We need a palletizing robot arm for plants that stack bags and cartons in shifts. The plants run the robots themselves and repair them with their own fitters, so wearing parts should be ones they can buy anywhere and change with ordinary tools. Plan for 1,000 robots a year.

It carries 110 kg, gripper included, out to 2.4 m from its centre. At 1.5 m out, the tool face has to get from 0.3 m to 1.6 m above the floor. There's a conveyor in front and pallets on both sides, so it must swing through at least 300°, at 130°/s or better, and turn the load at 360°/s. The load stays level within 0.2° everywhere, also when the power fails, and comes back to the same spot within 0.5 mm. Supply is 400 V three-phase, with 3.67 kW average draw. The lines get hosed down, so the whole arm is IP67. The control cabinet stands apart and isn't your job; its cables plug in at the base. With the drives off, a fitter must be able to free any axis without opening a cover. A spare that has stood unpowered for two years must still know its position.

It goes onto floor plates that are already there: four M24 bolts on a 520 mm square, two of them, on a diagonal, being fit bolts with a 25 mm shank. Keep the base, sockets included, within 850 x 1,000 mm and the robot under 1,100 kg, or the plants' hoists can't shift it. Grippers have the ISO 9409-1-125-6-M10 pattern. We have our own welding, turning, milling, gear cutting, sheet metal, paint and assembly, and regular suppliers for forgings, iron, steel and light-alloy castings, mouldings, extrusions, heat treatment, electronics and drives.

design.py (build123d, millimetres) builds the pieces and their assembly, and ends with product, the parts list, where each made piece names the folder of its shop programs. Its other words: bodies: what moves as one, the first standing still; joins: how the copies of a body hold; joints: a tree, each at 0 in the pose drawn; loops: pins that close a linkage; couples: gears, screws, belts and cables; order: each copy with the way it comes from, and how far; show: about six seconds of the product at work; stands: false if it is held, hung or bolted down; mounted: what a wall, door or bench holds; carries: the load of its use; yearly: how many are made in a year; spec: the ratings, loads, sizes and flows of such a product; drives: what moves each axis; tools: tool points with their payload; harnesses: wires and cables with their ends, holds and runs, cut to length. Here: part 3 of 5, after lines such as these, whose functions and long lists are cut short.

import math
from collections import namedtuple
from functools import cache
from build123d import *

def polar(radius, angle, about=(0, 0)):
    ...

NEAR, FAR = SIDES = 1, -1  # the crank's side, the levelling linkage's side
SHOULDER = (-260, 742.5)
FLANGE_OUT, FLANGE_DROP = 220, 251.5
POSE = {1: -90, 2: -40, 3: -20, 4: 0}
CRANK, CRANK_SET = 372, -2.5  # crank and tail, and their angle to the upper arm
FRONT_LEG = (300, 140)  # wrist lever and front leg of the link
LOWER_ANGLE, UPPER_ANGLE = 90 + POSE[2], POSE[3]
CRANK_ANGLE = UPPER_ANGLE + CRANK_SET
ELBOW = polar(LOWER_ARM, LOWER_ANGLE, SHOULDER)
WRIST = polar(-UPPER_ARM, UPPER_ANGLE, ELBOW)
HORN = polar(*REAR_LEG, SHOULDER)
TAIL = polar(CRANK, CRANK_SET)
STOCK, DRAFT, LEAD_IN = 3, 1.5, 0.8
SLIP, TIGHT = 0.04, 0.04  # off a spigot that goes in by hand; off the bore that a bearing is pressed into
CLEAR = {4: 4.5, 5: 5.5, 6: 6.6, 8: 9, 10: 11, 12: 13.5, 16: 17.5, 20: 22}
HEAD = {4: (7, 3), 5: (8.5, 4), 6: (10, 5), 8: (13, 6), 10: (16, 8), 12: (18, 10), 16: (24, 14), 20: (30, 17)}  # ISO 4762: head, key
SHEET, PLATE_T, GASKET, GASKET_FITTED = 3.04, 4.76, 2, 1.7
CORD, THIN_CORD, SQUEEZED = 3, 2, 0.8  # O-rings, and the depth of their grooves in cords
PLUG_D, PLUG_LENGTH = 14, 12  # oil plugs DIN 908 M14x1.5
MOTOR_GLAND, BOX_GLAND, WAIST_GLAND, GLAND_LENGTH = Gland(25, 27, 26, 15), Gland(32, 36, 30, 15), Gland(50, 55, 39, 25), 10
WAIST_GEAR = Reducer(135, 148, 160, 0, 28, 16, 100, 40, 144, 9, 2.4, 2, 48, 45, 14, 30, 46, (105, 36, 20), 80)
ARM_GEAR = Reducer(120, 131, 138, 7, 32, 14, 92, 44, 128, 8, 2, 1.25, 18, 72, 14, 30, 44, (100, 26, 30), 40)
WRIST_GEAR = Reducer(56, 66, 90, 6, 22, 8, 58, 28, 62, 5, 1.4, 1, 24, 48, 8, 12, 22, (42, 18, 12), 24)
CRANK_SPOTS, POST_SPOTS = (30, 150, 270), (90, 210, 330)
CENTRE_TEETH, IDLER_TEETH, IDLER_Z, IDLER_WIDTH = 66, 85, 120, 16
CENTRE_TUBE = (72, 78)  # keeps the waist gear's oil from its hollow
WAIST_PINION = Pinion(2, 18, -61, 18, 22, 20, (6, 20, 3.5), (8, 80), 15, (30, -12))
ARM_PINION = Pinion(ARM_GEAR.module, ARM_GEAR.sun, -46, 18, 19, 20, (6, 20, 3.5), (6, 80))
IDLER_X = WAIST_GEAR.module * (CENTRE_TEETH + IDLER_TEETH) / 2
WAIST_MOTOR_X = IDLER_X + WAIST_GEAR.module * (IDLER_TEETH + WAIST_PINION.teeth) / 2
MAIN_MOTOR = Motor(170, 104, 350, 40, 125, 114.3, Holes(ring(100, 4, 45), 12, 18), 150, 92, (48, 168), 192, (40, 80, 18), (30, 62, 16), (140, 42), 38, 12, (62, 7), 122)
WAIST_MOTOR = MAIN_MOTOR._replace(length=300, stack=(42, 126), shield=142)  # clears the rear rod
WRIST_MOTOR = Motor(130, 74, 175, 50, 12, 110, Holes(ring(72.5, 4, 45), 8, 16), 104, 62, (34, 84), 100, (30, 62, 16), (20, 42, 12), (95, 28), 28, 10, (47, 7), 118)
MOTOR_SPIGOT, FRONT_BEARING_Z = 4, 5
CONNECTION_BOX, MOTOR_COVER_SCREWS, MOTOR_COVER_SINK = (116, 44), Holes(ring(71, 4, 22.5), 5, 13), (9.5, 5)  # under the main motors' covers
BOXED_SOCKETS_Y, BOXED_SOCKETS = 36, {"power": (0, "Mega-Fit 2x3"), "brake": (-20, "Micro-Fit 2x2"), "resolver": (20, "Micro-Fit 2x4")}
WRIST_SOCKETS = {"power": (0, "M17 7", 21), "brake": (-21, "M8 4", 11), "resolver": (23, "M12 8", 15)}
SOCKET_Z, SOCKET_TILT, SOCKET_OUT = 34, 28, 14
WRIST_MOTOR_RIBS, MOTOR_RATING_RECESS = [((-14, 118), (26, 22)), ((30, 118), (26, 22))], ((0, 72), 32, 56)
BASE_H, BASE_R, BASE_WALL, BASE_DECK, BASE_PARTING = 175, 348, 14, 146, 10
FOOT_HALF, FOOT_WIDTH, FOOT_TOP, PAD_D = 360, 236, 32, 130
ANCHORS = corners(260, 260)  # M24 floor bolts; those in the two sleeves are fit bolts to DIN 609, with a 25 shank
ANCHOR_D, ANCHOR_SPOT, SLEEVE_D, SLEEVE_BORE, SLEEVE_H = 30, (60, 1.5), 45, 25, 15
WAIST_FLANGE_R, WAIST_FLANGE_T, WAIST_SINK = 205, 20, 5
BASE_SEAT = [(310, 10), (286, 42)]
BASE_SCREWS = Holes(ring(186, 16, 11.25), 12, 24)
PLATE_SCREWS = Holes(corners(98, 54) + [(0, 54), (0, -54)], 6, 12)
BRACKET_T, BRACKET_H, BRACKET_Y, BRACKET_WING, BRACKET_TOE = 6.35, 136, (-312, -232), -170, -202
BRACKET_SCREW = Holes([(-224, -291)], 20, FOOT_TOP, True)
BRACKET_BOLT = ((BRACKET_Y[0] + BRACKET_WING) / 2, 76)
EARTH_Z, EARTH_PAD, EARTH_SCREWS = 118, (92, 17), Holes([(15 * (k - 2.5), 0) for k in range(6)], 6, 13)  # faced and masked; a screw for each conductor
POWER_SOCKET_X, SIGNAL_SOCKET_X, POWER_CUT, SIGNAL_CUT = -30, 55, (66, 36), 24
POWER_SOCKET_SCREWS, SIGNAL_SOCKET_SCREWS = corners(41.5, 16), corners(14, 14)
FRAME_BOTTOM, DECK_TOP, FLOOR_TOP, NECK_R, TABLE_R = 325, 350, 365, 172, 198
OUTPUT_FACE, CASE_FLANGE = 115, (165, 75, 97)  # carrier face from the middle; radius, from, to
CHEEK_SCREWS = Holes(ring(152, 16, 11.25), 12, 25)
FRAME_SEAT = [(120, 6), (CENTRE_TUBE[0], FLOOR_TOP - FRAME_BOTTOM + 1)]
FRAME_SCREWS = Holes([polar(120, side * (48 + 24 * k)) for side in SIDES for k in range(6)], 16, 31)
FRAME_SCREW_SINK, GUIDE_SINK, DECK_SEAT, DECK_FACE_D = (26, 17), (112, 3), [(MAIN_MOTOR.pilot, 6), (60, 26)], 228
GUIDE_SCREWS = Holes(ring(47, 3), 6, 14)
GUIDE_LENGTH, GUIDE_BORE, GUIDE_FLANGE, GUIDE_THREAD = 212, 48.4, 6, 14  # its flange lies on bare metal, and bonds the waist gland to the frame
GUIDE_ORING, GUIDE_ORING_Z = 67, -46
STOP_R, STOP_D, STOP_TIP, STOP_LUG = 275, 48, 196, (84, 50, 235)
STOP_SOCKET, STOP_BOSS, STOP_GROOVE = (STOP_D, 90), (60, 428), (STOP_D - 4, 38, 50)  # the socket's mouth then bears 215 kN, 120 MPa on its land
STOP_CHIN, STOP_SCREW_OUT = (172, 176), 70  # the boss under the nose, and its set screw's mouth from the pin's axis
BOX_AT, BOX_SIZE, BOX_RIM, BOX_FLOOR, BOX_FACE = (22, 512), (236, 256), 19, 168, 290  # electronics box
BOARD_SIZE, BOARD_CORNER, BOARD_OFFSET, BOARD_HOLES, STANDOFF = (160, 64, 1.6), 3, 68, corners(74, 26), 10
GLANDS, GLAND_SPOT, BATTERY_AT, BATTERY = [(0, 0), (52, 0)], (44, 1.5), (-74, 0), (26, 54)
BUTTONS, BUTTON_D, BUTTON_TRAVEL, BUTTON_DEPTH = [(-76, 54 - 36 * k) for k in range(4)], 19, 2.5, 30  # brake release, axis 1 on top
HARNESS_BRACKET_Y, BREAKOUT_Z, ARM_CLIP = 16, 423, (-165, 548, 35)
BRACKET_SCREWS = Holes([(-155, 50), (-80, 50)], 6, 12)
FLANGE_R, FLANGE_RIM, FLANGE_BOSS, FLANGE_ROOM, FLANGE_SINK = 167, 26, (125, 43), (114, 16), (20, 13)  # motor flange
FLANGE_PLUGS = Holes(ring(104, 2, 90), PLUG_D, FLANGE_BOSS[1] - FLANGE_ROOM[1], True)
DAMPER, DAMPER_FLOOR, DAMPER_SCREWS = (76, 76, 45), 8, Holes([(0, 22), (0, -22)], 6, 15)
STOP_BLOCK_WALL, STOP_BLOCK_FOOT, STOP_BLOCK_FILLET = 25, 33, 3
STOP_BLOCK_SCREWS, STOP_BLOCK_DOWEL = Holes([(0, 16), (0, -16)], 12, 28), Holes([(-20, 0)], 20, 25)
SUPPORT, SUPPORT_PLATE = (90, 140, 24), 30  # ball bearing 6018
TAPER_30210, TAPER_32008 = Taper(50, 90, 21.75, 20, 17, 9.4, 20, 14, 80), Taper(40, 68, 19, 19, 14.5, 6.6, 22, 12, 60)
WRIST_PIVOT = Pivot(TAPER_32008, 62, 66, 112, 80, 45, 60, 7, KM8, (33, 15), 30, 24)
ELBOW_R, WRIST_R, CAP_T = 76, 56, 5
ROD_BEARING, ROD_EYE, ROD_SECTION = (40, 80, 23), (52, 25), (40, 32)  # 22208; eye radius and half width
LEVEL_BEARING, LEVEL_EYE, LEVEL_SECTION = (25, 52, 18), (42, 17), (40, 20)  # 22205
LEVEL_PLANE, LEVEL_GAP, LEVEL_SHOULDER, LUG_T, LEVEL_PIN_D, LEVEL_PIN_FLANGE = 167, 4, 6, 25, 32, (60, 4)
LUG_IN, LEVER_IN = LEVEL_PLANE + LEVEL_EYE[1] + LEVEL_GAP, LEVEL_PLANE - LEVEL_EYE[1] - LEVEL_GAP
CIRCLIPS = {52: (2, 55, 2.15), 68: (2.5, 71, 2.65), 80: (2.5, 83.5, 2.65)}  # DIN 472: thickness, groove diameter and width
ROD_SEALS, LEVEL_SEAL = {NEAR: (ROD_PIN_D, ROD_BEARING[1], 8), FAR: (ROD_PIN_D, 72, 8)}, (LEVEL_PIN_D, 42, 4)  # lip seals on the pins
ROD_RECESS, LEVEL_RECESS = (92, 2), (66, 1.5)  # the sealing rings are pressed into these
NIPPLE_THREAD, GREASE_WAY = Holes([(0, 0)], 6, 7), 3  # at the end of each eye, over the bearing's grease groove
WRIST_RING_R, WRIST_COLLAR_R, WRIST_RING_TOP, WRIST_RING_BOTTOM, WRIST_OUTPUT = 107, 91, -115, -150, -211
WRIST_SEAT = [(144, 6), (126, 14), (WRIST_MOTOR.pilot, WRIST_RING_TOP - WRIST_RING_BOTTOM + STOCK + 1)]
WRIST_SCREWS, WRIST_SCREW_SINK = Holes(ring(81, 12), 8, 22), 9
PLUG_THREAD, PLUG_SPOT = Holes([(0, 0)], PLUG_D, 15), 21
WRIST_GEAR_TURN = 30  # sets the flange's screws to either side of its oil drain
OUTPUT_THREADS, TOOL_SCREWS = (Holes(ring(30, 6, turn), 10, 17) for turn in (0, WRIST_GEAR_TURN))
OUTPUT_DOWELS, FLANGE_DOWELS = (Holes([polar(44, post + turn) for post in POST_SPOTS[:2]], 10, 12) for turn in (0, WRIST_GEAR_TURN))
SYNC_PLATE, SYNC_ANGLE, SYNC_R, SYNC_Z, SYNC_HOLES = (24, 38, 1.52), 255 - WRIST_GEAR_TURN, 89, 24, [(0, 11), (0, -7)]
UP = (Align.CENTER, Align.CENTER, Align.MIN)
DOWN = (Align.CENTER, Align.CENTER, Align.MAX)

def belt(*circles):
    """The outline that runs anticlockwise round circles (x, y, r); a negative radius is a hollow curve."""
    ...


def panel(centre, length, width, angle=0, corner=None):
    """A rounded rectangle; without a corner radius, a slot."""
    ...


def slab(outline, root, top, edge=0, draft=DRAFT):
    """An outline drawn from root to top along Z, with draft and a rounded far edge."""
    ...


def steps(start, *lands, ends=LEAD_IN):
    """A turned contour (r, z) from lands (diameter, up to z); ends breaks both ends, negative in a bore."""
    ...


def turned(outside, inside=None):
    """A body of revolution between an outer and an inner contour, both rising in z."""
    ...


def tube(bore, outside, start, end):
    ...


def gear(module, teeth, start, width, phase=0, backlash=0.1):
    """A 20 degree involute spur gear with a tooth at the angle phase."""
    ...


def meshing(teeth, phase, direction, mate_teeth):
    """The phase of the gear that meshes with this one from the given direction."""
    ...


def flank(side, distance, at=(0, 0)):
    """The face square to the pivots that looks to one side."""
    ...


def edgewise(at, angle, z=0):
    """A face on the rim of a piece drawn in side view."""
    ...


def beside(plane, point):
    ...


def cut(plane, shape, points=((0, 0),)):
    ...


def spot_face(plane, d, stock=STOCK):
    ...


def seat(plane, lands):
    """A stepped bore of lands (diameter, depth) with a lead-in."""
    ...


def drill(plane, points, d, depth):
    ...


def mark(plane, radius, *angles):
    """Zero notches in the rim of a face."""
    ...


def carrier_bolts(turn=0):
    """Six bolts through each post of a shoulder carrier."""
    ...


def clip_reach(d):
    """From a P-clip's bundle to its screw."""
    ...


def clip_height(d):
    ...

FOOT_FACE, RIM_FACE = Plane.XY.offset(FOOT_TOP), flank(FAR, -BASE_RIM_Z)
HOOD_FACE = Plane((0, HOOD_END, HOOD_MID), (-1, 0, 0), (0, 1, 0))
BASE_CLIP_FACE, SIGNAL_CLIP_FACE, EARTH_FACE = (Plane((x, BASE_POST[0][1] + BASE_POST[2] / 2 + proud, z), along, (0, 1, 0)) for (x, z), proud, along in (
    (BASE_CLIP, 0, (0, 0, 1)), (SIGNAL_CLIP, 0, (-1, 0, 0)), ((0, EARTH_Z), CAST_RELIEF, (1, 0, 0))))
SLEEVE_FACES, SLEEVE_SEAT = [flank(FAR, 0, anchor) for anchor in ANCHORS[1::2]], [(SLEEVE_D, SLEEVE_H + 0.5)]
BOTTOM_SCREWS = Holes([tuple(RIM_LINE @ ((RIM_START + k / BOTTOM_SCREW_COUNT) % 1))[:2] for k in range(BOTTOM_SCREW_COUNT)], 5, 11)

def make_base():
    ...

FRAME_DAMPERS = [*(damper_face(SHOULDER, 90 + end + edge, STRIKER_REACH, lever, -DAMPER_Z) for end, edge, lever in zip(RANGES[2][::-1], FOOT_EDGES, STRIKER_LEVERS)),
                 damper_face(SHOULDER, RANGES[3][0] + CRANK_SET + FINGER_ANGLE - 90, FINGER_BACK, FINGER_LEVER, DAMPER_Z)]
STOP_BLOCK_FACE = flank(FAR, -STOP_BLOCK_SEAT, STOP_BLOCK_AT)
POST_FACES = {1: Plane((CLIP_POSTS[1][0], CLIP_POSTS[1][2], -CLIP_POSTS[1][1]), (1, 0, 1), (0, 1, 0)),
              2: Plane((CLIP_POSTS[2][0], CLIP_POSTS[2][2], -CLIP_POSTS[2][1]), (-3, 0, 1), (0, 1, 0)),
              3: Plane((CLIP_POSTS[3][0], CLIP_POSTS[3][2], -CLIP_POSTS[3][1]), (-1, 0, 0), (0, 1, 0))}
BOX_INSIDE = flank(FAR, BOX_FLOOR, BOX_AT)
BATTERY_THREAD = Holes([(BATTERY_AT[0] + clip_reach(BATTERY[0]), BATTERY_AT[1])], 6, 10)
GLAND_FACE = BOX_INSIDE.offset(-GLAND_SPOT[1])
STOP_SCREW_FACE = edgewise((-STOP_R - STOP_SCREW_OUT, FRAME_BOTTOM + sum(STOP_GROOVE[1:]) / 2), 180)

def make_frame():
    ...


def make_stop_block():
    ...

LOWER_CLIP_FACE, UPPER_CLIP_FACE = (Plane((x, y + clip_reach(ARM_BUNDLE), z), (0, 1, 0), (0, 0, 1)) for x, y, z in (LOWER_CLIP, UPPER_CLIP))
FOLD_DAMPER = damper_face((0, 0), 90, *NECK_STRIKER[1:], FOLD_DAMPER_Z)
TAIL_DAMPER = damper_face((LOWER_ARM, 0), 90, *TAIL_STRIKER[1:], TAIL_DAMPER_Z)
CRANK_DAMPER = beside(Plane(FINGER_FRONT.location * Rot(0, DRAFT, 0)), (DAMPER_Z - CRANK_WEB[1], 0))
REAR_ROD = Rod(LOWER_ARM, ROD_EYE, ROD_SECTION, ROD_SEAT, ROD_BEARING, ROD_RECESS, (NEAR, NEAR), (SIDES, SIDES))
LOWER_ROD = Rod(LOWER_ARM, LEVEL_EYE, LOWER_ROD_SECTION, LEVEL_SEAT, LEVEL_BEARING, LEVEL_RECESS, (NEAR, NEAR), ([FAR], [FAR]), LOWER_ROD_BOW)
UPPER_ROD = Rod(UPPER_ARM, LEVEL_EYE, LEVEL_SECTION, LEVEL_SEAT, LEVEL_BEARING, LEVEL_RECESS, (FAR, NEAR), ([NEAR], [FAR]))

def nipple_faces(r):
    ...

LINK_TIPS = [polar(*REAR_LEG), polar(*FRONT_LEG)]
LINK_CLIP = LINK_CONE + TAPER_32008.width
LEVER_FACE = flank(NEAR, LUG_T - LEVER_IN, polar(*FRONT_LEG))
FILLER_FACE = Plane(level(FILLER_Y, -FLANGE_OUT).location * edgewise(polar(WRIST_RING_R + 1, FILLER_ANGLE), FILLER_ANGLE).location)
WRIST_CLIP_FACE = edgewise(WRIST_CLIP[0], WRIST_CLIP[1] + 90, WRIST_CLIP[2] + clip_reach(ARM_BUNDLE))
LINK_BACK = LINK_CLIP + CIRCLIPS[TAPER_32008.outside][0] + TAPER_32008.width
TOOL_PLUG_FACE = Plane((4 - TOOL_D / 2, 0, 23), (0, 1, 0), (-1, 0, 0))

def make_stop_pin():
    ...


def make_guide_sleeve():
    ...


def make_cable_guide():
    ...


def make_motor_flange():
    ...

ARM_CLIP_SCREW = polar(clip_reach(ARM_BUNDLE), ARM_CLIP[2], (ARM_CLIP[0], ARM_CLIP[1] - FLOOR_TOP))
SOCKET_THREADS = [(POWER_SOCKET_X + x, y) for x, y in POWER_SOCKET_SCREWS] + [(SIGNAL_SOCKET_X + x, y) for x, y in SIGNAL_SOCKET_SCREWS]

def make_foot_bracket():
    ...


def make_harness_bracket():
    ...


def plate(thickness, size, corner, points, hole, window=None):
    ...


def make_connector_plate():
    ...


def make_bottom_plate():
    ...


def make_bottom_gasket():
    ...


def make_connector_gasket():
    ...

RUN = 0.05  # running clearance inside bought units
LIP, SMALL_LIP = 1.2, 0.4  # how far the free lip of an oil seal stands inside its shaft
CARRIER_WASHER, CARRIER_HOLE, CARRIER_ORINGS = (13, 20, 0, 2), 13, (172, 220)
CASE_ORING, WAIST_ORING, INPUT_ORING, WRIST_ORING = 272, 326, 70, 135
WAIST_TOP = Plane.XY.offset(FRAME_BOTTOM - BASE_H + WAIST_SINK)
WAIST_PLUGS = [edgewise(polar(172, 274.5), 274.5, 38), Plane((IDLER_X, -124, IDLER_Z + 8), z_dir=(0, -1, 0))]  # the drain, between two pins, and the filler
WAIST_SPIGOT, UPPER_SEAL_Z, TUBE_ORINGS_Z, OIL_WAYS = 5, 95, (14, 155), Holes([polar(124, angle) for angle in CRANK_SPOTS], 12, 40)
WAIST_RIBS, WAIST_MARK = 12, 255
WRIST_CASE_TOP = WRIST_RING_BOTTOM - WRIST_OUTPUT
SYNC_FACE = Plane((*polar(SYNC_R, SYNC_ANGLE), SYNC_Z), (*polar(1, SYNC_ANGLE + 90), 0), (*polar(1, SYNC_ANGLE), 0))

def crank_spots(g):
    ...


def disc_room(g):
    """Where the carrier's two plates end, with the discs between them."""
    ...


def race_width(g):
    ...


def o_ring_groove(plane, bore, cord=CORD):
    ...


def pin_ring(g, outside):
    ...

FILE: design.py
def make_waist_case():
    g, flange = WAIST_GEAR, WAIST_SINK + WAIST_FLANGE_T
    with BuildPart() as case:
        add(pin_ring(g, steps(0, (BASE_SEAT[0][0] - SLIP, WAIST_SINK), (2 * WAIST_FLANGE_R, flange), (2 * g.case_r + 8, 62), (2 * g.case_r, g.hold - 2))))
        drill(Plane.XY.offset(flange), BASE_SCREWS.points, CLEAR[12], WAIST_FLANGE_T)
        o_ring_groove(flank(FAR, -WAIST_SINK), WAIST_ORING)
        add(tube(2 * g.case_r - 2, 2 * g.case_r + 6, 78, 83))
        with Locations((0, 0, 60)), PolarLocations(g.case_r + 2, WAIST_RIBS, WAIST_MARK):
            Box(8, 12, g.hold - 62, align=UP)
        mark(Plane.XY.offset(g.hold - 2), g.case_r + 6, WAIST_MARK)
        add(WAIST_PLUGS[0] * turned(steps(-12, (24, 0))))
        seat(WAIST_PLUGS[0], [PLUG_THREAD[1:3], (8, 30)])
    return case.part


def make_arm_case():
    radius, low, high = CASE_FLANGE
    with BuildPart() as case:
        add(pin_ring(ARM_GEAR, steps(ARM_GEAR.seal, (2 * ARM_GEAR.case_r - SLIP, low), (2 * radius, high))))
        drill(Plane.XY.offset(high), CHEEK_SCREWS.points, CLEAR[12], high - low)
        o_ring_groove(Plane.XY.offset(high), CASE_ORING)
        mark(flank(FAR, -ARM_GEAR.seal), ARM_GEAR.case_r, 0, 180)
    return case.part


def make_wrist_case():
    g = WRIST_GEAR
    top = WRIST_CASE_TOP + WRIST_SEAT[0][1]
    with BuildPart() as case:
        add(pin_ring(g, steps(g.seal, (2 * g.case_r, WRIST_CASE_TOP), (WRIST_SEAT[0][0] - SLIP, top))))
        drill(Plane.XY.offset(WRIST_CASE_TOP), WRIST_SCREWS.points, CLEAR[8], WRIST_CASE_TOP)
        with BuildSketch(), PolarLocations(g.case_r - 1, len(WRIST_SCREWS.points)):
            SlotOverall(31, 15)
        extrude(amount=g.seal + WRIST_SCREW_SINK, mode=Mode.SUBTRACT)
        o_ring_groove(Plane.XY.offset(top), WRIST_ORING, THIN_CORD)
        with BuildSketch(SYNC_FACE):
            Rectangle(2 * SYNC_PLATE[0], SYNC_PLATE[1] + 2)
        extrude(amount=2, mode=Mode.SUBTRACT)
        drill(SYNC_FACE, SYNC_HOLES, 4, 9)
    return case.part


def posts(g, grow=0):
    radius, width, spread = g.post
    with BuildSketch() as outline:
        for angle in POST_SPOTS:
            SlotArc(Edge.make_three_point_arc(*(polar(radius, angle + k * spread) for k in (-1, 0, 1))), width + 2 * grow)
    return outline.sketch


def carrier(g, floor=0, upper_seal=False):
    """Two plates on three posts; their shoulders hold the main bearings against the pin ring."""
    low, high = disc_room(g)
    journal, shoulder, seated = 2 * g.carrier_r - SLIP, 2 * g.carrier_r + 6, race_width(g) - 1 + RUN
    with BuildPart() as body:
        add(turned(steps(0, (journal, low - seated - 1.7), (shoulder, low - seated), (journal, low))))
        beyond = [(shoulder, high + seated + 3), (journal, g.hold)] if upper_seal else [(shoulder, g.hold)]
        add(turned(steps(high, (journal, high + seated), *beyond)))
        extrude(Pos(0, 0, low) * posts(g), high - low, dir=(0, 0, 1))
        drill(Plane.XY.offset(g.hold), crank_spots(g), g.journal + 2 * RUN, g.hold - low + 11)
        drill(Plane.XY.offset(g.hold), [(0, 0)], g.bore, g.hold - floor)
    return body.part


def make_waist_carrier():
    """Carrier and the gear housing on it, which holds the idler and the centre gear."""
    g = WAIST_GEAR
    top = WAIST_TOP.origin.Z
    with BuildPart() as body:
        extrude(Pos(0, 0, g.hold) * belt((0, 0, NECK_R), (WAIST_MOTOR_X, 0, 62)), top - g.hold)
        fillet(body.edges().group_by(Axis.Z)[0], 5)
        add(carrier(g, upper_seal=True))
        add(turned(steps(UPPER_SEAL_Z + 2, (2 * g.race_r - 4, g.hold + 2))))
        add(turned(steps(top - 2, (FRAME_SEAT[0][0] - SLIP, top + WAIST_SPIGOT))))
        add(WAIST_PLUGS[1] * turned(steps(-30, (28, 0))))
        spot_face(WAIST_PLUGS[1], 30, 12)
        drill(Plane.XY.offset(IDLER_Z - 2), crank_spots(g), g.module * (g.planet + 4), g.gear + 1)
        gear_floor = Plane.XY.offset(g.hold + 3)
        for at in crank_spots(g):
            seat(beside(gear_floor, at), [(g.journal + 8, 3), (g.journal + 2 * RUN, 10)])
        drill(gear_floor, *OIL_WAYS[:3])
        with BuildSketch(Plane.XY.offset(IDLER_Z - 3)):
            for x, teeth in ((0, CENTRE_TEETH), (IDLER_X, IDLER_TEETH)):
                with Locations((x, 0)):
                    Circle(g.module * (teeth + 4) / 2)
            with Locations((IDLER_X, 0)):
                Circle(g.journal / 2 - RUN, mode=Mode.SUBTRACT)
        extrude(amount=IDLER_WIDTH + 4, mode=Mode.SUBTRACT)
        drill(Plane.XY.offset(IDLER_Z), [(0, 0)], g.module * (g.sun + 4), IDLER_Z - g.hold)
        drill(WAIST_TOP.offset(-5.8), [(0, 0)], g.bore + 8 + 2 * RUN, top - g.hold + 6.4)
        add(tube(CENTRE_TUBE[0], g.bore + 2, 0, g.plate))
        drill(WAIST_TOP.offset(WAIST_SPIGOT), [(0, 0)], CENTRE_TUBE[1] + 2 * RUN, top + WAIST_SPIGOT - 3)
        add([tube(CENTRE_TUBE[0], CENTRE_TUBE[1] + 2 * SQUEEZED * CORD, z - 2, z + 2) for z in TUBE_ORINGS_Z], mode=Mode.SUBTRACT)
        drill(WAIST_TOP, [(WAIST_MOTOR_X, 0)], DECK_SEAT[1][0], top - IDLER_Z + 5)
        drill(WAIST_TOP, *FRAME_SCREWS[:3])
        o_ring_groove(beside(WAIST_TOP, (WAIST_MOTOR_X, 0)), INPUT_ORING)
        drill(WAIST_PLUGS[1], [(0, 0)], PLUG_D, 37)
        mark(Plane.XY.offset(g.hold + 8), NECK_R, WAIST_MARK + POSE[1])
    return body.part


def make_centre_tube():
    top = WAIST_TOP.origin.Z + WAIST_SPIGOT
    return turned(steps(3, (CENTRE_TUBE[1], top)), steps(3, (CENTRE_TUBE[0], top), ends=-1.2))


def make_arm_carrier():
    with BuildPart() as body:
        add(carrier(ARM_GEAR, 12))
        drill(Plane.XY.offset(ARM_GEAR.hold), carrier_bolts().points, CARRIER_HOLE, ARM_GEAR.hold)
        for bore in CARRIER_ORINGS:
            o_ring_groove(flank(FAR, 0), bore)
    return body.part


def make_wrist_carrier():
    with BuildPart() as body:
        add(carrier(WRIST_GEAR))
        drill(flank(FAR, 0), *OUTPUT_THREADS[:3])
        cut(Plane.XY, Solid.make_cylinder(OUTPUT_DOWELS.d / 2, OUTPUT_DOWELS.depth), OUTPUT_DOWELS.points)
    return body.part


def crank_gear(g):
    with BuildPart() as crank:
        add(gear(g.module, g.planet, g.hold + 4, g.gear, meshing(g.sun, 0, CRANK_SPOTS[0], g.planet)))
        add(turned(steps(g.plate - 10.8, (g.journal, g.hold + 0.2), (g.journal + 6, g.hold + 4), ends=0)))
        with Locations((g.throw, 0, g.plate + 0.2), (-g.throw, 0, g.plate + g.disc + 4)):
            Cylinder(g.cam / 2, g.disc + 1.8, align=UP)
    return crank.part

def cycloid_disc(g):
    """One lobe fewer than the ring has pins; the second disc is the first turned over."""
    def rim(lobe, part):
        t = (360 * lobe + part) / (g.pins - 1)
        normal = Vector(polar(-g.throw * g.pins, g.pins * t, polar(g.pin_r, t))).normalized()
        return Vector(polar(-g.throw, g.pins * t, polar(g.pin_r, t))) - normal * (g.pin_d / 2 + 3 * RUN)

    arcs = [Edge.make_three_point_arc(rim(lobe, a), rim(lobe, (a + b) / 2), rim(lobe, b))
            for lobe in range(g.pins - 1) for a, b in ((-40, 40), (40, 120), (120, 240), (240, 320))]
    with BuildPart() as body:
        with BuildSketch():
            add(Face(Wire(arcs)))
            add(posts(g, g.throw + 0.5), mode=Mode.SUBTRACT)
            Circle(g.bore / 2 + g.throw, mode=Mode.SUBTRACT)
            with Locations(*crank_spots(g)):
                Circle(g.cam / 2 + RUN, mode=Mode.SUBTRACT)
        extrude(amount=g.disc / 2 + 0.4, both=True)
    return body.part


def main_bearing(g):
    width, inner, outer = race_width(g), g.carrier_r + RUN, g.race_r
    with BuildPart() as bearing:
        with BuildSketch(Plane.XZ), Locations(((inner + outer) / 2, width / 2)):
            Rectangle(outer - inner, width)
            Rectangle((outer - inner) / 3, width, mode=Mode.SUBTRACT)
            Circle((outer - inner) / 3)
        revolve(axis=Axis.Z)
    return bearing.part


def make_centre_gear():
    g = WAIST_GEAR
    with BuildPart() as wheel:
        add(gear(g.module, g.sun, g.hold + 3, IDLER_Z - g.hold - 3))
        add(gear(g.module, CENTRE_TEETH, IDLER_Z, IDLER_WIDTH, meshing(IDLER_TEETH, IDLER_PHASE, 180, CENTRE_TEETH)))
        add(turned(steps(g.hold - 12, (g.bore + 8, WAIST_TOP.origin.Z - 5))))
        drill(WAIST_TOP, [(0, 0)], g.bore, g.hold)
    return wheel.part


IDLER_PHASE = meshing(WAIST_PINION.teeth, 0, 180, IDLER_TEETH)


def make_idler_gear():
    with BuildPart() as wheel:
        add(gear(WAIST_GEAR.module, IDLER_TEETH, IDLER_Z, IDLER_WIDTH, IDLER_PHASE))
        add(turned(steps(IDLER_Z - 2.8, (2 * WAIST_GEAR.journal, IDLER_Z + IDLER_WIDTH + 0.8), ends=0)))
        drill(WAIST_TOP, [(0, 0)], WAIST_GEAR.journal, WAIST_GEAR.hold)
    return wheel.part


# ---- Bought motors

def wrist_socket_face(x):
    """The mouth of one of the wrist motor's sockets, on its -Y side."""
    out = Vector(0, *polar(1, 180 - SOCKET_TILT))
    return Plane(Vector(x, -WRIST_MOTOR.square / 2, SOCKET_Z) + out * SOCKET_OUT, (1, 0, 0), out)


def box_face(m, x=0, y=BOXED_SOCKETS_Y):
    """A face half way up a main motor's connection box that looks toward -Y, where the cables come in."""
    return Plane((x, y, m.length - m.cover - CONNECTION_BOX[1] / 2), (1, 0, 0), (0, -1, 0))


def entry_face(m):
    return box_face(m, y=1 - m.square / 2)


def motor_stations(m):
    """Where the brake and the resolver begin."""
    brake = m.shield + m.rear[2] + 2
    return brake, brake + m.brake[1]


def screw_ways(m):
    with BuildPart() as ways:
        with BuildSketch(Plane.XY.offset(m.flange)), PolarLocations(math.hypot(*m.screws.points[0]) + 15, 4, 45):
            SlotCenterToCenter(30, HEAD[m.screws.d][0] + 4)
        extrude(amount=m.length)
    return ways.part


def motor_housing(m):
    with BuildPart() as housing:
        with BuildSketch():
            RectangleRounded(m.square, m.square, m.square / 10)
        extrude(amount=m.flange)
        with BuildSketch() as section:
            Rectangle(m.square - 2, m.square - 2)
            chamfer(section.vertices(), (m.square - m.flat) / 2 - 6)
            fillet(section.vertices(), 8)
        extrude(amount=m.length - m.cover)
        add(turned(steps(-MOTOR_SPIGOT, (m.pilot - SLIP, 2))))
        add(screw_ways(m), mode=Mode.SUBTRACT)
        drill(Plane.XY.offset(m.flange), m.screws.points, CLEAR[m.screws.d], m.flange)
        add(turned(steps(-MOTOR_SPIGOT, (m.seal[0], m.seal[1] - MOTOR_SPIGOT), (m.shaft + 8, FRONT_BEARING_Z), (m.front[1], FRONT_BEARING_Z + m.front[2] + 1),
                         (m.stator, m.shield), (m.rear[1], m.shield + m.rear[2]), (m.rear[1] - 8, motor_stations(m)[0]), (m.stator, m.length), ends=0)), mode=Mode.SUBTRACT)
        o_ring_groove(flank(FAR, 0), m.o_ring)
    return housing.part


def main_motor_housing(m):
    """With a connection box at its end: the cables come through a gland to three sockets in the far wall."""
    (bore, depth), top = CONNECTION_BOX, m.length - m.cover
    with BuildPart() as housing:
        add(motor_housing(m))
        add(tube(bore, m.stator + 2, top - depth, top))
        extrude(box_face(m) * panel((0, 0), 64, 22, corner=2), BOXED_SOCKETS_Y - bore / 2 - 1)
        drill(entry_face(m), [(0, 0)], MOTOR_GLAND.thread, (m.square - bore) / 2 + 3)
        drill(Plane.XY.offset(top), *MOTOR_COVER_SCREWS[:3])
        o_ring_groove(Plane.XY.offset(top), m.o_ring)
    return housing.part


def make_wrist_motor_housing():
    with BuildPart() as housing:
        add(motor_housing(WRIST_MOTOR))
        add([wrist_socket_face(x) * turned(steps(-SOCKET_OUT - 8, (d + 3, 6 - SOCKET_OUT), (d, 0))) for x, _, d in WRIST_SOCKETS.values()])
        with BuildSketch(Plane((2 - WRIST_MOTOR.square / 2, 0, 0), (0, -1, 0), (-1, 0, 0))):
            add([belt((*start, 3), (*end, 3)) for start, end in WRIST_MOTOR_RIBS])
        extrude(amount=3)
        extrude(Plane((0, WRIST_MOTOR.square / 2 - 2, 0), (-1, 0, 0), (0, 1, 0)) * panel(*MOTOR_RATING_RECESS, corner=4), 2, mode=Mode.SUBTRACT)
    return housing.part


def motor_cover(m, bore):
    with BuildPart() as cover:
        add(slab(panel((0, 0), m.square, m.square, corner=m.square / 3), m.length - m.cover, m.length, 8))
        drill(flank(FAR, m.cover - m.length), [(0, 0)], bore, m.cover - 4)
        add(screw_ways(m), mode=Mode.SUBTRACT)
    return cover.part


def main_motor_cover(m):
    with BuildPart() as cover:
        add(motor_cover(m, CONNECTION_BOX[0]))
        drill(Plane.XY.offset(m.length), MOTOR_COVER_SCREWS.points, CLEAR[MOTOR_COVER_SCREWS.d], m.cover)
        drill(Plane.XY.offset(m.length), MOTOR_COVER_SCREWS.points, *MOTOR_COVER_SINK)
    return cover.part


def make_wrist_motor_cover():
    m = WRIST_MOTOR
    with BuildPart() as cover:
        add(motor_cover(m, m.stator - 4))
        with Locations(Plane.XY.offset(m.length - 1)), PolarLocations(m.stator / 2 + 2, 4, 22.5):
            add(button_screw(5, 2))
    return cover.part


def motor_seal(m):
    """The shaft seal in the spigot, with its lip toward the gear oil."""
    with BuildPart() as seal:
        add(flank(FAR, MOTOR_SPIGOT - m.seal[1]) * lip_seal(m.shaft - 2 * SMALL_LIP, *m.seal))
    return seal.part


def motor_stator(m):
    low, high = m.stack
    head = (high - low) / 5 - 4
    return turned(steps(low - head, (m.stator - 12, low), (m.stator, high), (m.stator - 12, high + head), ends=3),
                  steps(low - head, (m.air_gap + 8, low), (m.air_gap, high), (m.air_gap + 8, high + head), ends=-3))


def motor_rotor(m, p):
    brake, resolver = motor_stations(m)
    with BuildPart() as rotor:
        add(turned(steps(-m.nose, (m.shaft, FRONT_BEARING_Z), (m.front[0] - 2 * RUN, FRONT_BEARING_Z + m.front[2] + 0.1), (m.front[0] + 6, m.stack[0]), (m.air_gap - 2, m.stack[1]),
                         (m.rear[0] + 6, m.shield - 0.1), (m.rear[0] - 2 * RUN, brake + 8), (m.brake[0] - 24, brake + 13),
                         (m.rear[0] - 5, resolver + 2), (30, resolver + 16))))
        nose = flank(FAR, m.nose)
        seat(nose, [(p.shank + 0.02, m.nose + p.reach + (1 if p.neck else 0)), (p.screw[0], m.nose + p.reach + 3 * p.screw[0])])
        with Locations((0, 0, -m.nose)):
            Box(p.shank / 2 + p.key[0] - p.key[2] + 0.3, p.key[0] + 0.02, m.nose + p.reach - 2, align=(Align.MIN, Align.CENTER, Align.MIN), mode=Mode.SUBTRACT)
    return rotor.part


def motor_brake(m):
    start, end = motor_stations(m)
    return turned(steps(start, (m.brake[0], end)), steps(start, (m.rear[0] + 6, start + 7.8), (m.brake[0] - 20, start + 13.2), (m.rear[0] + 6, end), ends=0))


def motor_resolver(m):
    start = motor_stations(m)[1]
    return tube(31, 55, start, start + 18)


# ---- Standard parts

def ball_bearing(bore, outside, width):
    section = (outside - bore) / 2
    with BuildPart() as bearing:
        with BuildSketch(Plane.XZ), Locations(((bore + outside) / 4, width / 2)):
            Rectangle(section, width)
            Rectangle(section / 3, width, mode=Mode.SUBTRACT)
            Circle(0.3 * section)
        revolve(axis=Axis.Z)
    return bearing.part


def bearing_rings(bore, outside, width):
    section = outside - bore
    race = [(outside - 0.3 * section, width / 5), (outside - 0.2 * section, 4 * width / 5), (outside - 0.3 * section, width)]
    row = [(bore + 0.3 * section, width / 5 + RUN), (race[1][0] - RUN, 4 * width / 5 - RUN), (bore + 0.3 * section, width)]
    return turned(steps(0, (outside, width)), steps(0, *race, ends=0)), turned(steps(0, *row, ends=0), steps(0, (bore, width), ends=-LEAD_IN))


def spherical_rings(bore, outside, width):
    """The outer ring has a grease groove with three holes (W33)."""
    plain, inner = bearing_rings(bore, outside, width)
    with BuildPart() as outer:
        add(plain)
        add(tube(outside - 1.6, outside + 2, width / 2 - 2, width / 2 + 2), mode=Mode.SUBTRACT)
        for angle in (0, 120, 240):
            drill(edgewise(polar(outside / 2, angle), angle, width / 2), [(0, 0)], 2.5, (outside - bore) / 4)
    return outer.part, inner


def taper_rings(t):
    """Cup with its back on z = 0, and cone with its rollers."""
    slope, mid = math.tan(math.radians(t.angle)), t.width / 2 - 1

    def path(z, off):
        return (t.bore + t.outside) / 4 + (z - mid) * slope + off / math.cos(math.radians(t.angle)), z

    cup = turned(steps(0, (t.outside, t.cup)), [path(z, t.roller / 2 + RUN) for z in (0, t.cup)])
    rib = path(t.width - 3, 0.3 - t.roller / 2)
    with BuildPart() as cone:
        add(turned([path(t.width - t.cone, 0.3 - t.roller / 2), rib, (rib[0] + 3, rib[1]), (rib[0] + 3, t.width)], steps(t.width - t.cone, (t.bore, t.width), ends=-LEAD_IN)))
        with Locations((0, 0, mid)), PolarLocations(path(mid, 0)[0], t.rollers):
            Cylinder(t.roller / 2, 0.6 * t.cone, rotation=(0, t.angle, 0))
    return cup, cone.part


def locknut(thread, outside, height):
    with BuildPart() as nut:
        add(turned(steps(0, (outside, height), ends=1.5), steps(0, (thread, height), ends=0)))
        with PolarLocations(outside / 2, 4):
            Box(5, 6, height, align=UP, mode=Mode.SUBTRACT)
    return nut.part


def lip_seal(shaft, outside, width):
    r, rim = shaft / 2, outside / 2
    return turned([(rim, 0), (rim, width), (rim - 1.5, width), (rim - 1.5, 1.5), (r + 3, 1.5), (r + 2, width - 1)], [(r + 1.5, 0), (r, width - 2), (r, width - 1)])


def pin_seal(pin, outside, width):
    return lip_seal(pin - 2 * SMALL_LIP, outside, width)


def sealing_cap(outside):
    return turned(steps(-CAP_T, (outside, 0)), [(outside / 2 - 2.5, -CAP_T), (outside / 2 - 2.5, -1.5), (0, -1.5), (0, 0)])


def circlip(bore):
    thickness, outside, _ = CIRCLIPS[bore]
    with BuildPart() as clip:
        with BuildSketch():
            Circle(outside / 2)
            Circle(0.4 * outside, mode=Mode.SUBTRACT)
            Rectangle(outside, 8, align=(Align.MIN, Align.CENTER), mode=Mode.SUBTRACT)
            with Locations(*[polar(0.44 * outside, side * 17) for side in SIDES]):
                Circle(1.25, mode=Mode.SUBTRACT)
        extrude(amount=thickness)
    return clip.part


def o_ring(bore, cord=CORD):
    with BuildPart() as seal:
        Torus((bore + cord) / 2, cord / 2)
    return seal.part


def socketed(contour, key, depth):
    with BuildPart() as screw:
        add(turned(contour))
        with BuildSketch(Plane.XY.offset(contour[-1][1])):
            RegularPolygon(key / 2, 6, major_radius=False)
        extrude(amount=-depth, mode=Mode.SUBTRACT)
    return screw.part


@cache
def cap_screw(d, length):
    return socketed(steps(-length, (d, 0), (HEAD[d][0], d), ends=0.5), HEAD[d][1], 0.55 * d)


@cache
def button_screw(d, length):
    crown = [(0.875 * d, 0), (0.875 * d, 0.1 * d), (0.7 * d, 0.35 * d), (0.42 * d, 0.55 * d)]
    return socketed([(d / 2, -length), (d / 2, 0), *crown], round(1.3 * d) / 2, 0.35 * d)


def hexagon_nut(d, flats, height):
    with BuildPart() as nut:
        with BuildSketch():
            RegularPolygon(flats / 2, 6, major_radius=False)
            Circle(d / 2, mode=Mode.SUBTRACT)
        extrude(amount=height)
    return nut.part


def hexagon_screw(d, length, flats, head):
    with BuildPart() as screw:
        add(hexagon_nut(d, flats, head))
        add(turned(steps(-length, (d, head), ends=0)))
    return screw.part


def make_oil_plug():
    return socketed(steps(-PLUG_LENGTH, (PLUG_D, 0), (19, 3)), 6, 7)


def parallel_key(p):
    with BuildPart() as key:
        with BuildSketch():
            SlotOverall(p.key[1], p.key[0])
        extrude(amount=p.key[0])
    return key.part


def damper(width, length, height):
    top = Plane.XY.offset(height)
    with BuildPart() as block:
        add(slab(panel((0, 0), width, length, corner=6), 0, height, 3))
        drill(top, DAMPER_SCREWS.points, CLEAR[DAMPER_SCREWS.d], height)
        drill(top, DAMPER_SCREWS.points, HEAD[DAMPER_SCREWS.d][0] + 2, height - DAMPER_FLOOR)
    return block.part


def make_grease_nipple():
    with BuildPart() as nipple:
        add(hexagon_screw(NIPPLE_THREAD.d, NIPPLE_LENGTH, 7, 3))
        cut(Plane.XY, Solid.make_cone(0.8, 2.5, 3))
    return nipple.part


def dowel(holes):
    return turned(steps(-holes.depth, (holes.d, holes.depth), ends=1))


def p_clip(d):
    """The screw on the Z axis, the bundle along Y."""
    with BuildPart() as clip:
        with BuildSketch(Plane.XZ):
            Polygon((-clip_reach(d), 0), (7.5, 0), (7.5, CLIP_TAB), (-clip_reach(d), CLIP_TAB), align=None)
            with Locations((-clip_reach(d), clip_height(d))):
                Circle(clip_height(d) - 0.2)
                Circle(d / 2, mode=Mode.SUBTRACT)
        extrude(amount=7.5, both=True)
        Hole(3.2)
    return clip.part


CLIP_TAB, SOCKET_FLANGE, NIPPLE_LENGTH, BUTTON_NUT = 2, 3, 5.5, (22, 3)


def make_standoff():
    with BuildPart() as standoff:
        with BuildSketch():
            RegularPolygon(3.5, 6, major_radius=False)
        extrude(amount=STANDOFF)
        Cylinder(2, 8, align=DOWN)
        drill(Plane.XY.offset(STANDOFF), [(0, 0)], 4, 8)
    return standoff.part


def gland(g):
    with BuildPart() as body:
        add(turned(steps(-GLAND_LENGTH, (g.thread, 0), (g.flats - 1, g.height), ends=1.5)))
        with BuildSketch(Plane.XY, Plane.XY.offset(g.height / 2)):
            RegularPolygon(g.flats / 2, 6, major_radius=False)
        extrude(amount=g.height / 4)
        Hole(g.bundle / 2)
    return body.part


def make_release_switch():
    """The collar stands proud of the button, so that nothing presses it by chance."""
    stroke = [(0, -BUTTON_DEPTH), (0, -6 - BUTTON_TRAVEL), *steps(-6 - BUTTON_TRAVEL, (16, -4), (14.6, 2), (21, 8), ends=0)]
    return turned(steps(-BUTTON_DEPTH, (BUTTON_D - 1.5, -16), (BUTTON_D, 0), (25, 8), ends=0.5), stroke)


def make_release_button():
    return turned(steps(-6, (15.8, -4), (14.5, 3), ends=0.3))


def make_power_socket():
    with BuildPart() as socket:
        add(plate(SOCKET_FLANGE, (93, 43), 4, POWER_SOCKET_SCREWS, CLEAR[4]))
        with BuildSketch():
            RectangleRounded(73, 43, 4)
        extrude(amount=28)
        with BuildSketch(Plane.XY.offset(12)):
            RectangleRounded(*POWER_CUT, 2)
            with GridLocations(7, 9, 8, 3):
                Circle(1.25, mode=Mode.SUBTRACT)
        extrude(amount=16, mode=Mode.SUBTRACT)
        Box(POWER_CUT[0] - 3, POWER_CUT[1] - 3, SOCKET_BACK, align=DOWN)
    return socket.part


SOCKET_BACK = 8


def make_signal_socket():
    with BuildPart() as socket:
        add(plate(SOCKET_FLANGE, (36, 36), 4, SIGNAL_SOCKET_SCREWS, CLEAR[4]))
        add(turned(steps(-SOCKET_BACK, (23, 24))))
        with BuildSketch(Plane.XY.offset(12)):
            Circle(9.5)
            with PolarLocations(6, 9):
                Circle(0.6, mode=Mode.SUBTRACT)
        extrude(amount=12, mode=Mode.SUBTRACT)
    return socket.part


def make_battery():
    return turned(steps(-BATTERY[1] / 2, (BATTERY[0], BATTERY[1] / 2)))


# ---- Places

def side_view(pivot, angle=0, z=0):
    return Plane.XZ.location * Pos(*pivot, z) * Rot(0, 0, angle)


def each(places, points=((0, 0),), z=0):
    return [place * Pos(*point, z) for place in places for point in points]


OVER = Rot(0, 180, 0)
FRAME_AT, LINK_AT, WRIST_AT = side_view((0, 0)), side_view(ELBOW), side_view(WRIST)
LOWER_AT, CRANK_AT, UPPER_AT = side_view(SHOULDER, LOWER_ANGLE), side_view(SHOULDER, CRANK_ANGLE), side_view(ELBOW, UPPER_ANGLE)
REAR_ROD_AT = side_view(polar(CRANK, CRANK_ANGLE, SHOULDER), LOWER_ANGLE)
LOWER_ROD_AT = side_view(HORN, LOWER_ANGLE, -LEVEL_PLANE)
UPPER_ROD_AT = side_view(polar(*FRONT_LEG, WRIST), UPPER_ANGLE, -LEVEL_PLANE)
BRACKET_BOLT_AT = Pos(-FOOT_HALF, BRACKET_BOLT[0], FOOT_TOP + BRACKET_BOLT[1]) * Rot(0, 90, 0)
FLANGE_X = WRIST[0] - FLANGE_OUT
TOOL_AT = Pos(FLANGE_X, 0, WRIST[1] - FLANGE_DROP)

WAIST_AT, WRIST_GEAR_AT = [Pos(0, 0, BASE_H - WAIST_SINK)], [Pos(FLANGE_X, 0, WRIST[1] + WRIST_OUTPUT) * Rot(0, 0, WRIST_GEAR_TURN)]
SYNC_AT = WRIST_GEAR_AT[0] * SYNC_FACE.location
ARM_GEARS_AT = [FRAME_AT * flank(side, OUTPUT_FACE, SHOULDER).location for side in (FAR, NEAR)]
FLANGES_AT, CARRIER_WASHERS_AT = each(ARM_GEARS_AT, z=CASE_FLANGE[2]), each(ARM_GEARS_AT, carrier_bolts().points, ARM_GEAR.hold)
WAIST_MOTOR_AT, ARM_MOTORS_AT = [Pos(WAIST_MOTOR_X, 0, DECK_TOP) * Rot(0, 0, 180)], each(FLANGES_AT, z=FLANGE_BOSS[1])
MOTORS_AT = WAIST_MOTOR_AT + ARM_MOTORS_AT
MAIN_MOTORS = list(zip((WAIST_MOTOR, MAIN_MOTOR, MAIN_MOTOR), MOTORS_AT))
MOTOR_ENDS_AT, MOTOR_GLANDS_AT = [at * Pos(0, 0, m.length) for m, at in MAIN_MOTORS], [at * entry_face(m).location for m, at in MAIN_MOTORS]
WRIST_MOTOR_AT = [Pos(FLANGE_X, 0, WRIST[1] + WRIST_RING_TOP) * Rot(0, 0, 90)]
PLUGS_AT = [*(WAIST_AT[0] * face.location for face in WAIST_PLUGS), *each(FLANGES_AT, FLANGE_PLUGS.points, FLANGE_BOSS[1]), TOOL_AT * TOOL_PLUG_FACE.location]
FILLER_AT = WRIST_AT * FILLER_FACE.location

ELBOW_SIDES, WRIST_SIDES = [LINK_AT, LINK_AT * OVER], [WRIST_AT, WRIST_AT * OVER]
LINK_CUPS = [ELBOW_SIDES[1] * Pos(0, 0, LINK_CLIP) * OVER, ELBOW_SIDES[1] * Pos(0, 0, LINK_BACK - TAPER_32008.width)]
SMALL_CUPS = each(WRIST_SIDES, z=WRIST_PIVOT.cup) + LINK_CUPS
FORKS_AT = [CRANK_AT * Pos(CRANK, 0), UPPER_AT * Pos(TAIL)]
LUGS_AT = [FRAME_AT * flank(FAR, LUG_IN + LUG_T, HORN).location,
           *(LINK_AT * flank(FAR, LUG_IN + LUG_T, tip).location for tip in LINK_TIPS), WRIST_AT * LEVER_FACE.location]
LEVEL_PINS_AT = [lug * OVER for lug in LUGS_AT]
NIPPLES_AT = [at * face.location for r, at in ((REAR_ROD, REAR_ROD_AT), (LOWER_ROD, LOWER_ROD_AT), (UPPER_ROD, UPPER_ROD_AT)) for face in nipple_faces(r)]
# In each rod eye the lip on the pin faces outward, so that spent grease lifts it and escapes
ROD_SEAL_BACKS = {NEAR: ROD_EYE[1] - ROD_RECESS[1], FAR: ROD_RECESS[1] - ROD_EYE[1] + ROD_SEALS[FAR][2]}
ROD_SEALS_AT = {side: [back * OVER for back in each(FORKS_AT, z=z)] for side, z in ROD_SEAL_BACKS.items()}
LEVEL_SEALS_AT = [back * OVER for back in each(LEVEL_PINS_AT, z=LUG_T + LEVEL_GAP + LEVEL_RECESS[1] + LEVEL_SEAL[2])]
DAMPERS_AT = [*(FRAME_AT * face.location for face in FRAME_DAMPERS), LOWER_AT * FOLD_DAMPER.location, LOWER_AT * TAIL_DAMPER.location, CRANK_AT * CRANK_DAMPER.location]
STOP_BLOCK_PLACE = FRAME_AT * STOP_BLOCK_FACE.location

HOOD_AT, BOX_FLOOR_AT, BOX_RIM_AT = HOOD_FACE.location, FRAME_AT * BOX_INSIDE.location, FRAME_AT * flank(FAR, BOX_FACE, BOX_AT).location
SOCKETS_AT = each([HOOD_AT], [(POWER_SOCKET_X, 0), (SIGNAL_SOCKET_X, 0)], GASKET_FITTED + PLATE_T)
BOARDS_AT = [BOX_FLOOR_AT * Rot(0, 0, turn) * Pos(0, BOARD_OFFSET, STANDOFF) for turn in (0, 180)]
BUTTONS_AT, BOX_GLANDS_AT = each([BOX_RIM_AT], BUTTONS, GASKET_FITTED + SHEET), each([FRAME_AT * GLAND_FACE.location], GLANDS)
GUIDE_AT = Pos(0, 0, FLOOR_TOP - GUIDE_SINK[1])
WAIST_GLAND_AT = GUIDE_AT * Pos(0, 0, GUIDE_FLANGE) * Rot(0, 0, 30)
HARNESS_BRACKET_AT = Pos(0, HARNESS_BRACKET_Y, FLOOR_TOP)
TRUNK_CLIP_AT, SIGNAL_CLIP_AT, BATTERY_CLIP_AT = BASE_CLIP_FACE.location, SIGNAL_CLIP_FACE.location, BOX_FLOOR_AT * Pos(BATTERY_THREAD.points[0])
MOTOR_CLIPS_AT = [FRAME_AT * face.location for face in POST_FACES.values()]
ARM_CLIPS_AT = [HARNESS_BRACKET_AT * side_view(ARM_CLIP_SCREW, ARM_CLIP[2], -BRACKET_T) * Rot(180, 0, 0), LOWER_AT * LOWER_CLIP_FACE.location,
                UPPER_AT * UPPER_CLIP_FACE.location, WRIST_AT * WRIST_CLIP_FACE.location]
BATTERY_PLACE = BOX_FLOOR_AT * Pos(*BATTERY_AT, clip_height(BATTERY[0])) * Rot(-90, 0, 0)


def discs_at(places, g):
    return [place * spot for place in places for spot in (Pos(g.throw, 0, g.plate + 2 + g.disc / 2), Pos(-g.throw, 0, g.plate + 4 + 1.5 * g.disc) * OVER)]


def races_at(places, g):
    return [place * Pos(0, 0, z) for place in places for z in (g.plate + 1 - race_width(g), disc_room(g)[1] - 1)]


def put(piece, places):
    return [place * piece for place in places]


if __name__ == "__main__":
    elbow_cup, elbow_cone = taper_rings(TAPER_30210)
    small_cup, small_cone = taper_rings(TAPER_32008)
    support_outer, support_inner = bearing_rings(*SUPPORT)
    rod_outer, rod_inner = spherical_rings(*ROD_BEARING)
    level_outer, level_inner = spherical_rings(*LEVEL_BEARING)
    squeeze, thin_squeeze = SQUEEZED * CORD / 2, SQUEEZED * THIN_CORD / 2
    assembly = Compound(children=[
        Location() * make_base(),  # Base-1
        *put(make_guide_sleeve(), each([Location()], ANCHORS[1::2], SLEEVE_SEAT[0][1] - SLEEVE_H)),  # Guide sleeve
        Pos(-FOOT_HALF, 0, FOOT_TOP) * Rot(0, 0, -90) * make_foot_bracket(),  # Foot bracket-1
        Pos(*BRACKET_SCREW.points[0], FOOT_TOP + BRACKET_T) * cap_screw(20, 35),  # Bracket screw-1
        BRACKET_BOLT_AT * OVER * hexagon_screw(16, 70, 24, 10),  # Bracket bolt-1
        BRACKET_BOLT_AT * Pos(0, 0, BRACKET_T) * hexagon_nut(16, 24, 14.8),  # Bracket nut-1
        HOOD_AT * Pos(0, 0, (GASKET_FITTED - GASKET) / 2) * make_connector_gasket(),  # Connector gasket-1
        HOOD_AT * Pos(0, 0, GASKET_FITTED) * make_connector_plate(),  # Connector plate-1
        SOCKETS_AT[0] * make_power_socket(),  # Power socket-1
        SOCKETS_AT[1] * make_signal_socket(),  # Signal socket-1
        *put(cap_screw(4, 8), each([HOOD_AT], SOCKET_THREADS, GASKET_FITTED + PLATE_T + SOCKET_FLANGE)),  # Socket screw
        *put(cap_screw(6, 14), each([HOOD_AT], PLATE_SCREWS.points, GASKET_FITTED + PLATE_T)),  # Plate screw
        *put(cap_screw(6, 12), each([EARTH_FACE.location], EARTH_SCREWS.points, 1)),  # Earth screw
        RIM_FACE.offset((GASKET_FITTED - GASKET) / 2).location * make_bottom_gasket(),  # Bottom gasket-1
        RIM_FACE.offset(GASKET_FITTED).location * make_bottom_plate(),  # Bottom plate-1
        *put(button_screw(5, 12), each([RIM_FACE.location], BOTTOM_SCREWS.points, GASKET_FITTED + SHEET)),  # Bottom screw

        *put(make_waist_case(), WAIST_AT),  # Waist reducer case
        *put(make_waist_carrier(), WAIST_AT),  # Waist reducer carrier
        *put(crank_gear(WAIST_GEAR), each(WAIST_AT, crank_spots(WAIST_GEAR))),  # Waist crank gear
        *put(cycloid_disc(WAIST_GEAR), discs_at(WAIST_AT, WAIST_GEAR)),  # Waist cycloid disc
        *put(main_bearing(WAIST_GEAR), races_at(WAIST_AT, WAIST_GEAR)),  # Waist main bearing
        *put(lip_seal(2 * (WAIST_GEAR.carrier_r - LIP), 2 * WAIST_GEAR.race_r, 8), [*WAIST_AT, WAIST_AT[0] * Pos(0, 0, UPPER_SEAL_Z) * OVER]),  # Waist reducer seal
        *put(make_centre_tube(), WAIST_AT),  # Centre tube
        *put(o_ring(CENTRE_TUBE[1]), [WAIST_AT[0] * Pos(0, 0, z) for z in TUBE_ORINGS_Z]),  # Centre tube O-ring
        *put(make_centre_gear(), WAIST_AT),  # Centre gear
        *put(make_idler_gear(), each(WAIST_AT, [(IDLER_X, 0)])),  # Idler gear
        *put(o_ring(WAIST_ORING), each(WAIST_AT, z=WAIST_SINK + squeeze)),  # Waist O-ring

        Pos(WAIST_MOTOR_X, 0, FRAME_BOTTOM - squeeze) * o_ring(INPUT_ORING),  # Input O-ring-1
        *put(cap_screw(12, 40), each(WAIST_AT, BASE_SCREWS.points, WAIST_SINK + WAIST_FLANGE_T)),  # Base screw

        FRAME_AT * make_frame(),  # Frame-1
        *put(cap_screw(16, 50), each([Location()], FRAME_SCREWS.points, FLOOR_TOP - FRAME_SCREW_SINK[1])),  # Frame screw
        Pos(-STOP_R, 0, FRAME_BOTTOM) * make_stop_pin(),  # Stop pin-1
        FRAME_AT * STOP_SCREW_FACE.offset(STOP_GROOVE[0] / 2 + 25 - STOP_SCREW_OUT).location * socketed(steps(-25, (10, 0)), 5, 6),  # Stop pin screw-1
        GUIDE_AT * make_cable_guide(),  # Cable guide-1
        GUIDE_AT * Pos(0, 0, GUIDE_ORING_Z) * o_ring(GUIDE_ORING),  # Guide O-ring-1
        WAIST_GLAND_AT * gland(WAIST_GLAND),  # Waist gland-1
        *put(cap_screw(6, 16), each([GUIDE_AT], GUIDE_SCREWS.points, GUIDE_FLANGE)),  # Guide screw
        HARNESS_BRACKET_AT * make_harness_bracket(),  # Harness bracket-1
        *put(cap_screw(6, 16), each([Location()], BRACKET_SCREWS.points, FLOOR_TOP + BRACKET_T)),  # Harness bracket screw
        *put(damper(*DAMPER), DAMPERS_AT),  # Damper
        *put(cap_screw(6, 20), each(DAMPERS_AT, DAMPER_SCREWS.points, DAMPER_FLOOR)),  # Damper screw
        STOP_BLOCK_PLACE * make_stop_block(),  # Stop block-1
        *put(dowel(STOP_BLOCK_DOWEL), each([STOP_BLOCK_PLACE], STOP_BLOCK_DOWEL.points)),  # Stop block dowel
        *put(cap_screw(12, 55), each([STOP_BLOCK_PLACE], STOP_BLOCK_SCREWS.points, STOP_BLOCK_FOOT)),  # Stop block screw

        *put(make_arm_case(), ARM_GEARS_AT),  # Arm reducer case
        *put(make_arm_carrier(), ARM_GEARS_AT),  # Arm reducer carrier
        *put(crank_gear(ARM_GEAR), each(ARM_GEARS_AT, crank_spots(ARM_GEAR))),  # Arm crank gear
        *put(cycloid_disc(ARM_GEAR), discs_at(ARM_GEARS_AT, ARM_GEAR)),  # Arm cycloid disc
        *put(main_bearing(ARM_GEAR), races_at(ARM_GEARS_AT, ARM_GEAR)),  # Arm main bearing
        *put(lip_seal(2 * (ARM_GEAR.carrier_r - LIP), 2 * ARM_GEAR.race_r, 8), each(ARM_GEARS_AT, z=ARM_GEAR.seal)),  # Arm reducer seal
        *put(tube(*CARRIER_WASHER), CARRIER_WASHERS_AT),  # Carrier washer
        *put(cap_screw(12, 120), each(CARRIER_WASHERS_AT, z=CARRIER_WASHER[-1])),  # Carrier screw
        *put(o_ring(CARRIER_ORINGS[0]), each(ARM_GEARS_AT, z=squeeze)),  # Inner carrier O-ring
        *put(o_ring(CARRIER_ORINGS[1]), each(ARM_GEARS_AT, z=squeeze)),  # Outer carrier O-ring
        *put(o_ring(CASE_ORING), each(FLANGES_AT, z=-squeeze)),  # Case O-ring
        *put(make_motor_flange(), FLANGES_AT),  # Motor flange
        *put(cap_screw(12, 55), each(FLANGES_AT, CHEEK_SCREWS.points, FLANGE_RIM - FLANGE_SINK[1])),  # Case screw
        *put(make_oil_plug(), PLUGS_AT),  # Oil plug

        *put(main_motor_housing(WAIST_MOTOR), WAIST_MOTOR_AT),  # Waist motor housing
        *put(main_motor_cover(WAIST_MOTOR), WAIST_MOTOR_AT),  # Waist motor cover
        *put(motor_stator(WAIST_MOTOR), WAIST_MOTOR_AT),  # Waist motor stator
        *put(motor_rotor(WAIST_MOTOR, WAIST_PINION), WAIST_MOTOR_AT),  # Waist motor rotor
        *put(ball_bearing(*WAIST_MOTOR.front), each(WAIST_MOTOR_AT, z=FRONT_BEARING_Z)),  # Waist motor front bearing
        *put(ball_bearing(*WAIST_MOTOR.rear), each(WAIST_MOTOR_AT, z=WAIST_MOTOR.shield)),  # Waist motor rear bearing
        *put(motor_brake(WAIST_MOTOR), WAIST_MOTOR_AT),  # Waist motor brake
        *put(motor_resolver(WAIST_MOTOR), WAIST_MOTOR_AT),  # Waist motor resolver
        *put(motor_seal(WAIST_MOTOR), WAIST_MOTOR_AT),  # Waist motor seal
        *put(main_motor_housing(MAIN_MOTOR), ARM_MOTORS_AT),  # Arm motor housing
        *put(main_motor_cover(MAIN_MOTOR), ARM_MOTORS_AT),  # Arm motor cover
        *put(motor_stator(MAIN_MOTOR), ARM_MOTORS_AT),  # Arm motor stator
        *put(motor_rotor(MAIN_MOTOR, ARM_PINION), ARM_MOTORS_AT),  # Arm motor rotor
        *put(ball_bearing(*MAIN_MOTOR.front), each(ARM_MOTORS_AT, z=FRONT_BEARING_Z)),  # Arm motor front bearing
        *put(ball_bearing(*MAIN_MOTOR.rear), each(ARM_MOTORS_AT, z=MAIN_MOTOR.shield)),  # Arm motor rear bearing
        *put(motor_brake(MAIN_MOTOR), ARM_MOTORS_AT),  # Arm motor brake
        *put(motor_resolver(MAIN_MOTOR), ARM_MOTORS_AT),  # Arm motor resolver
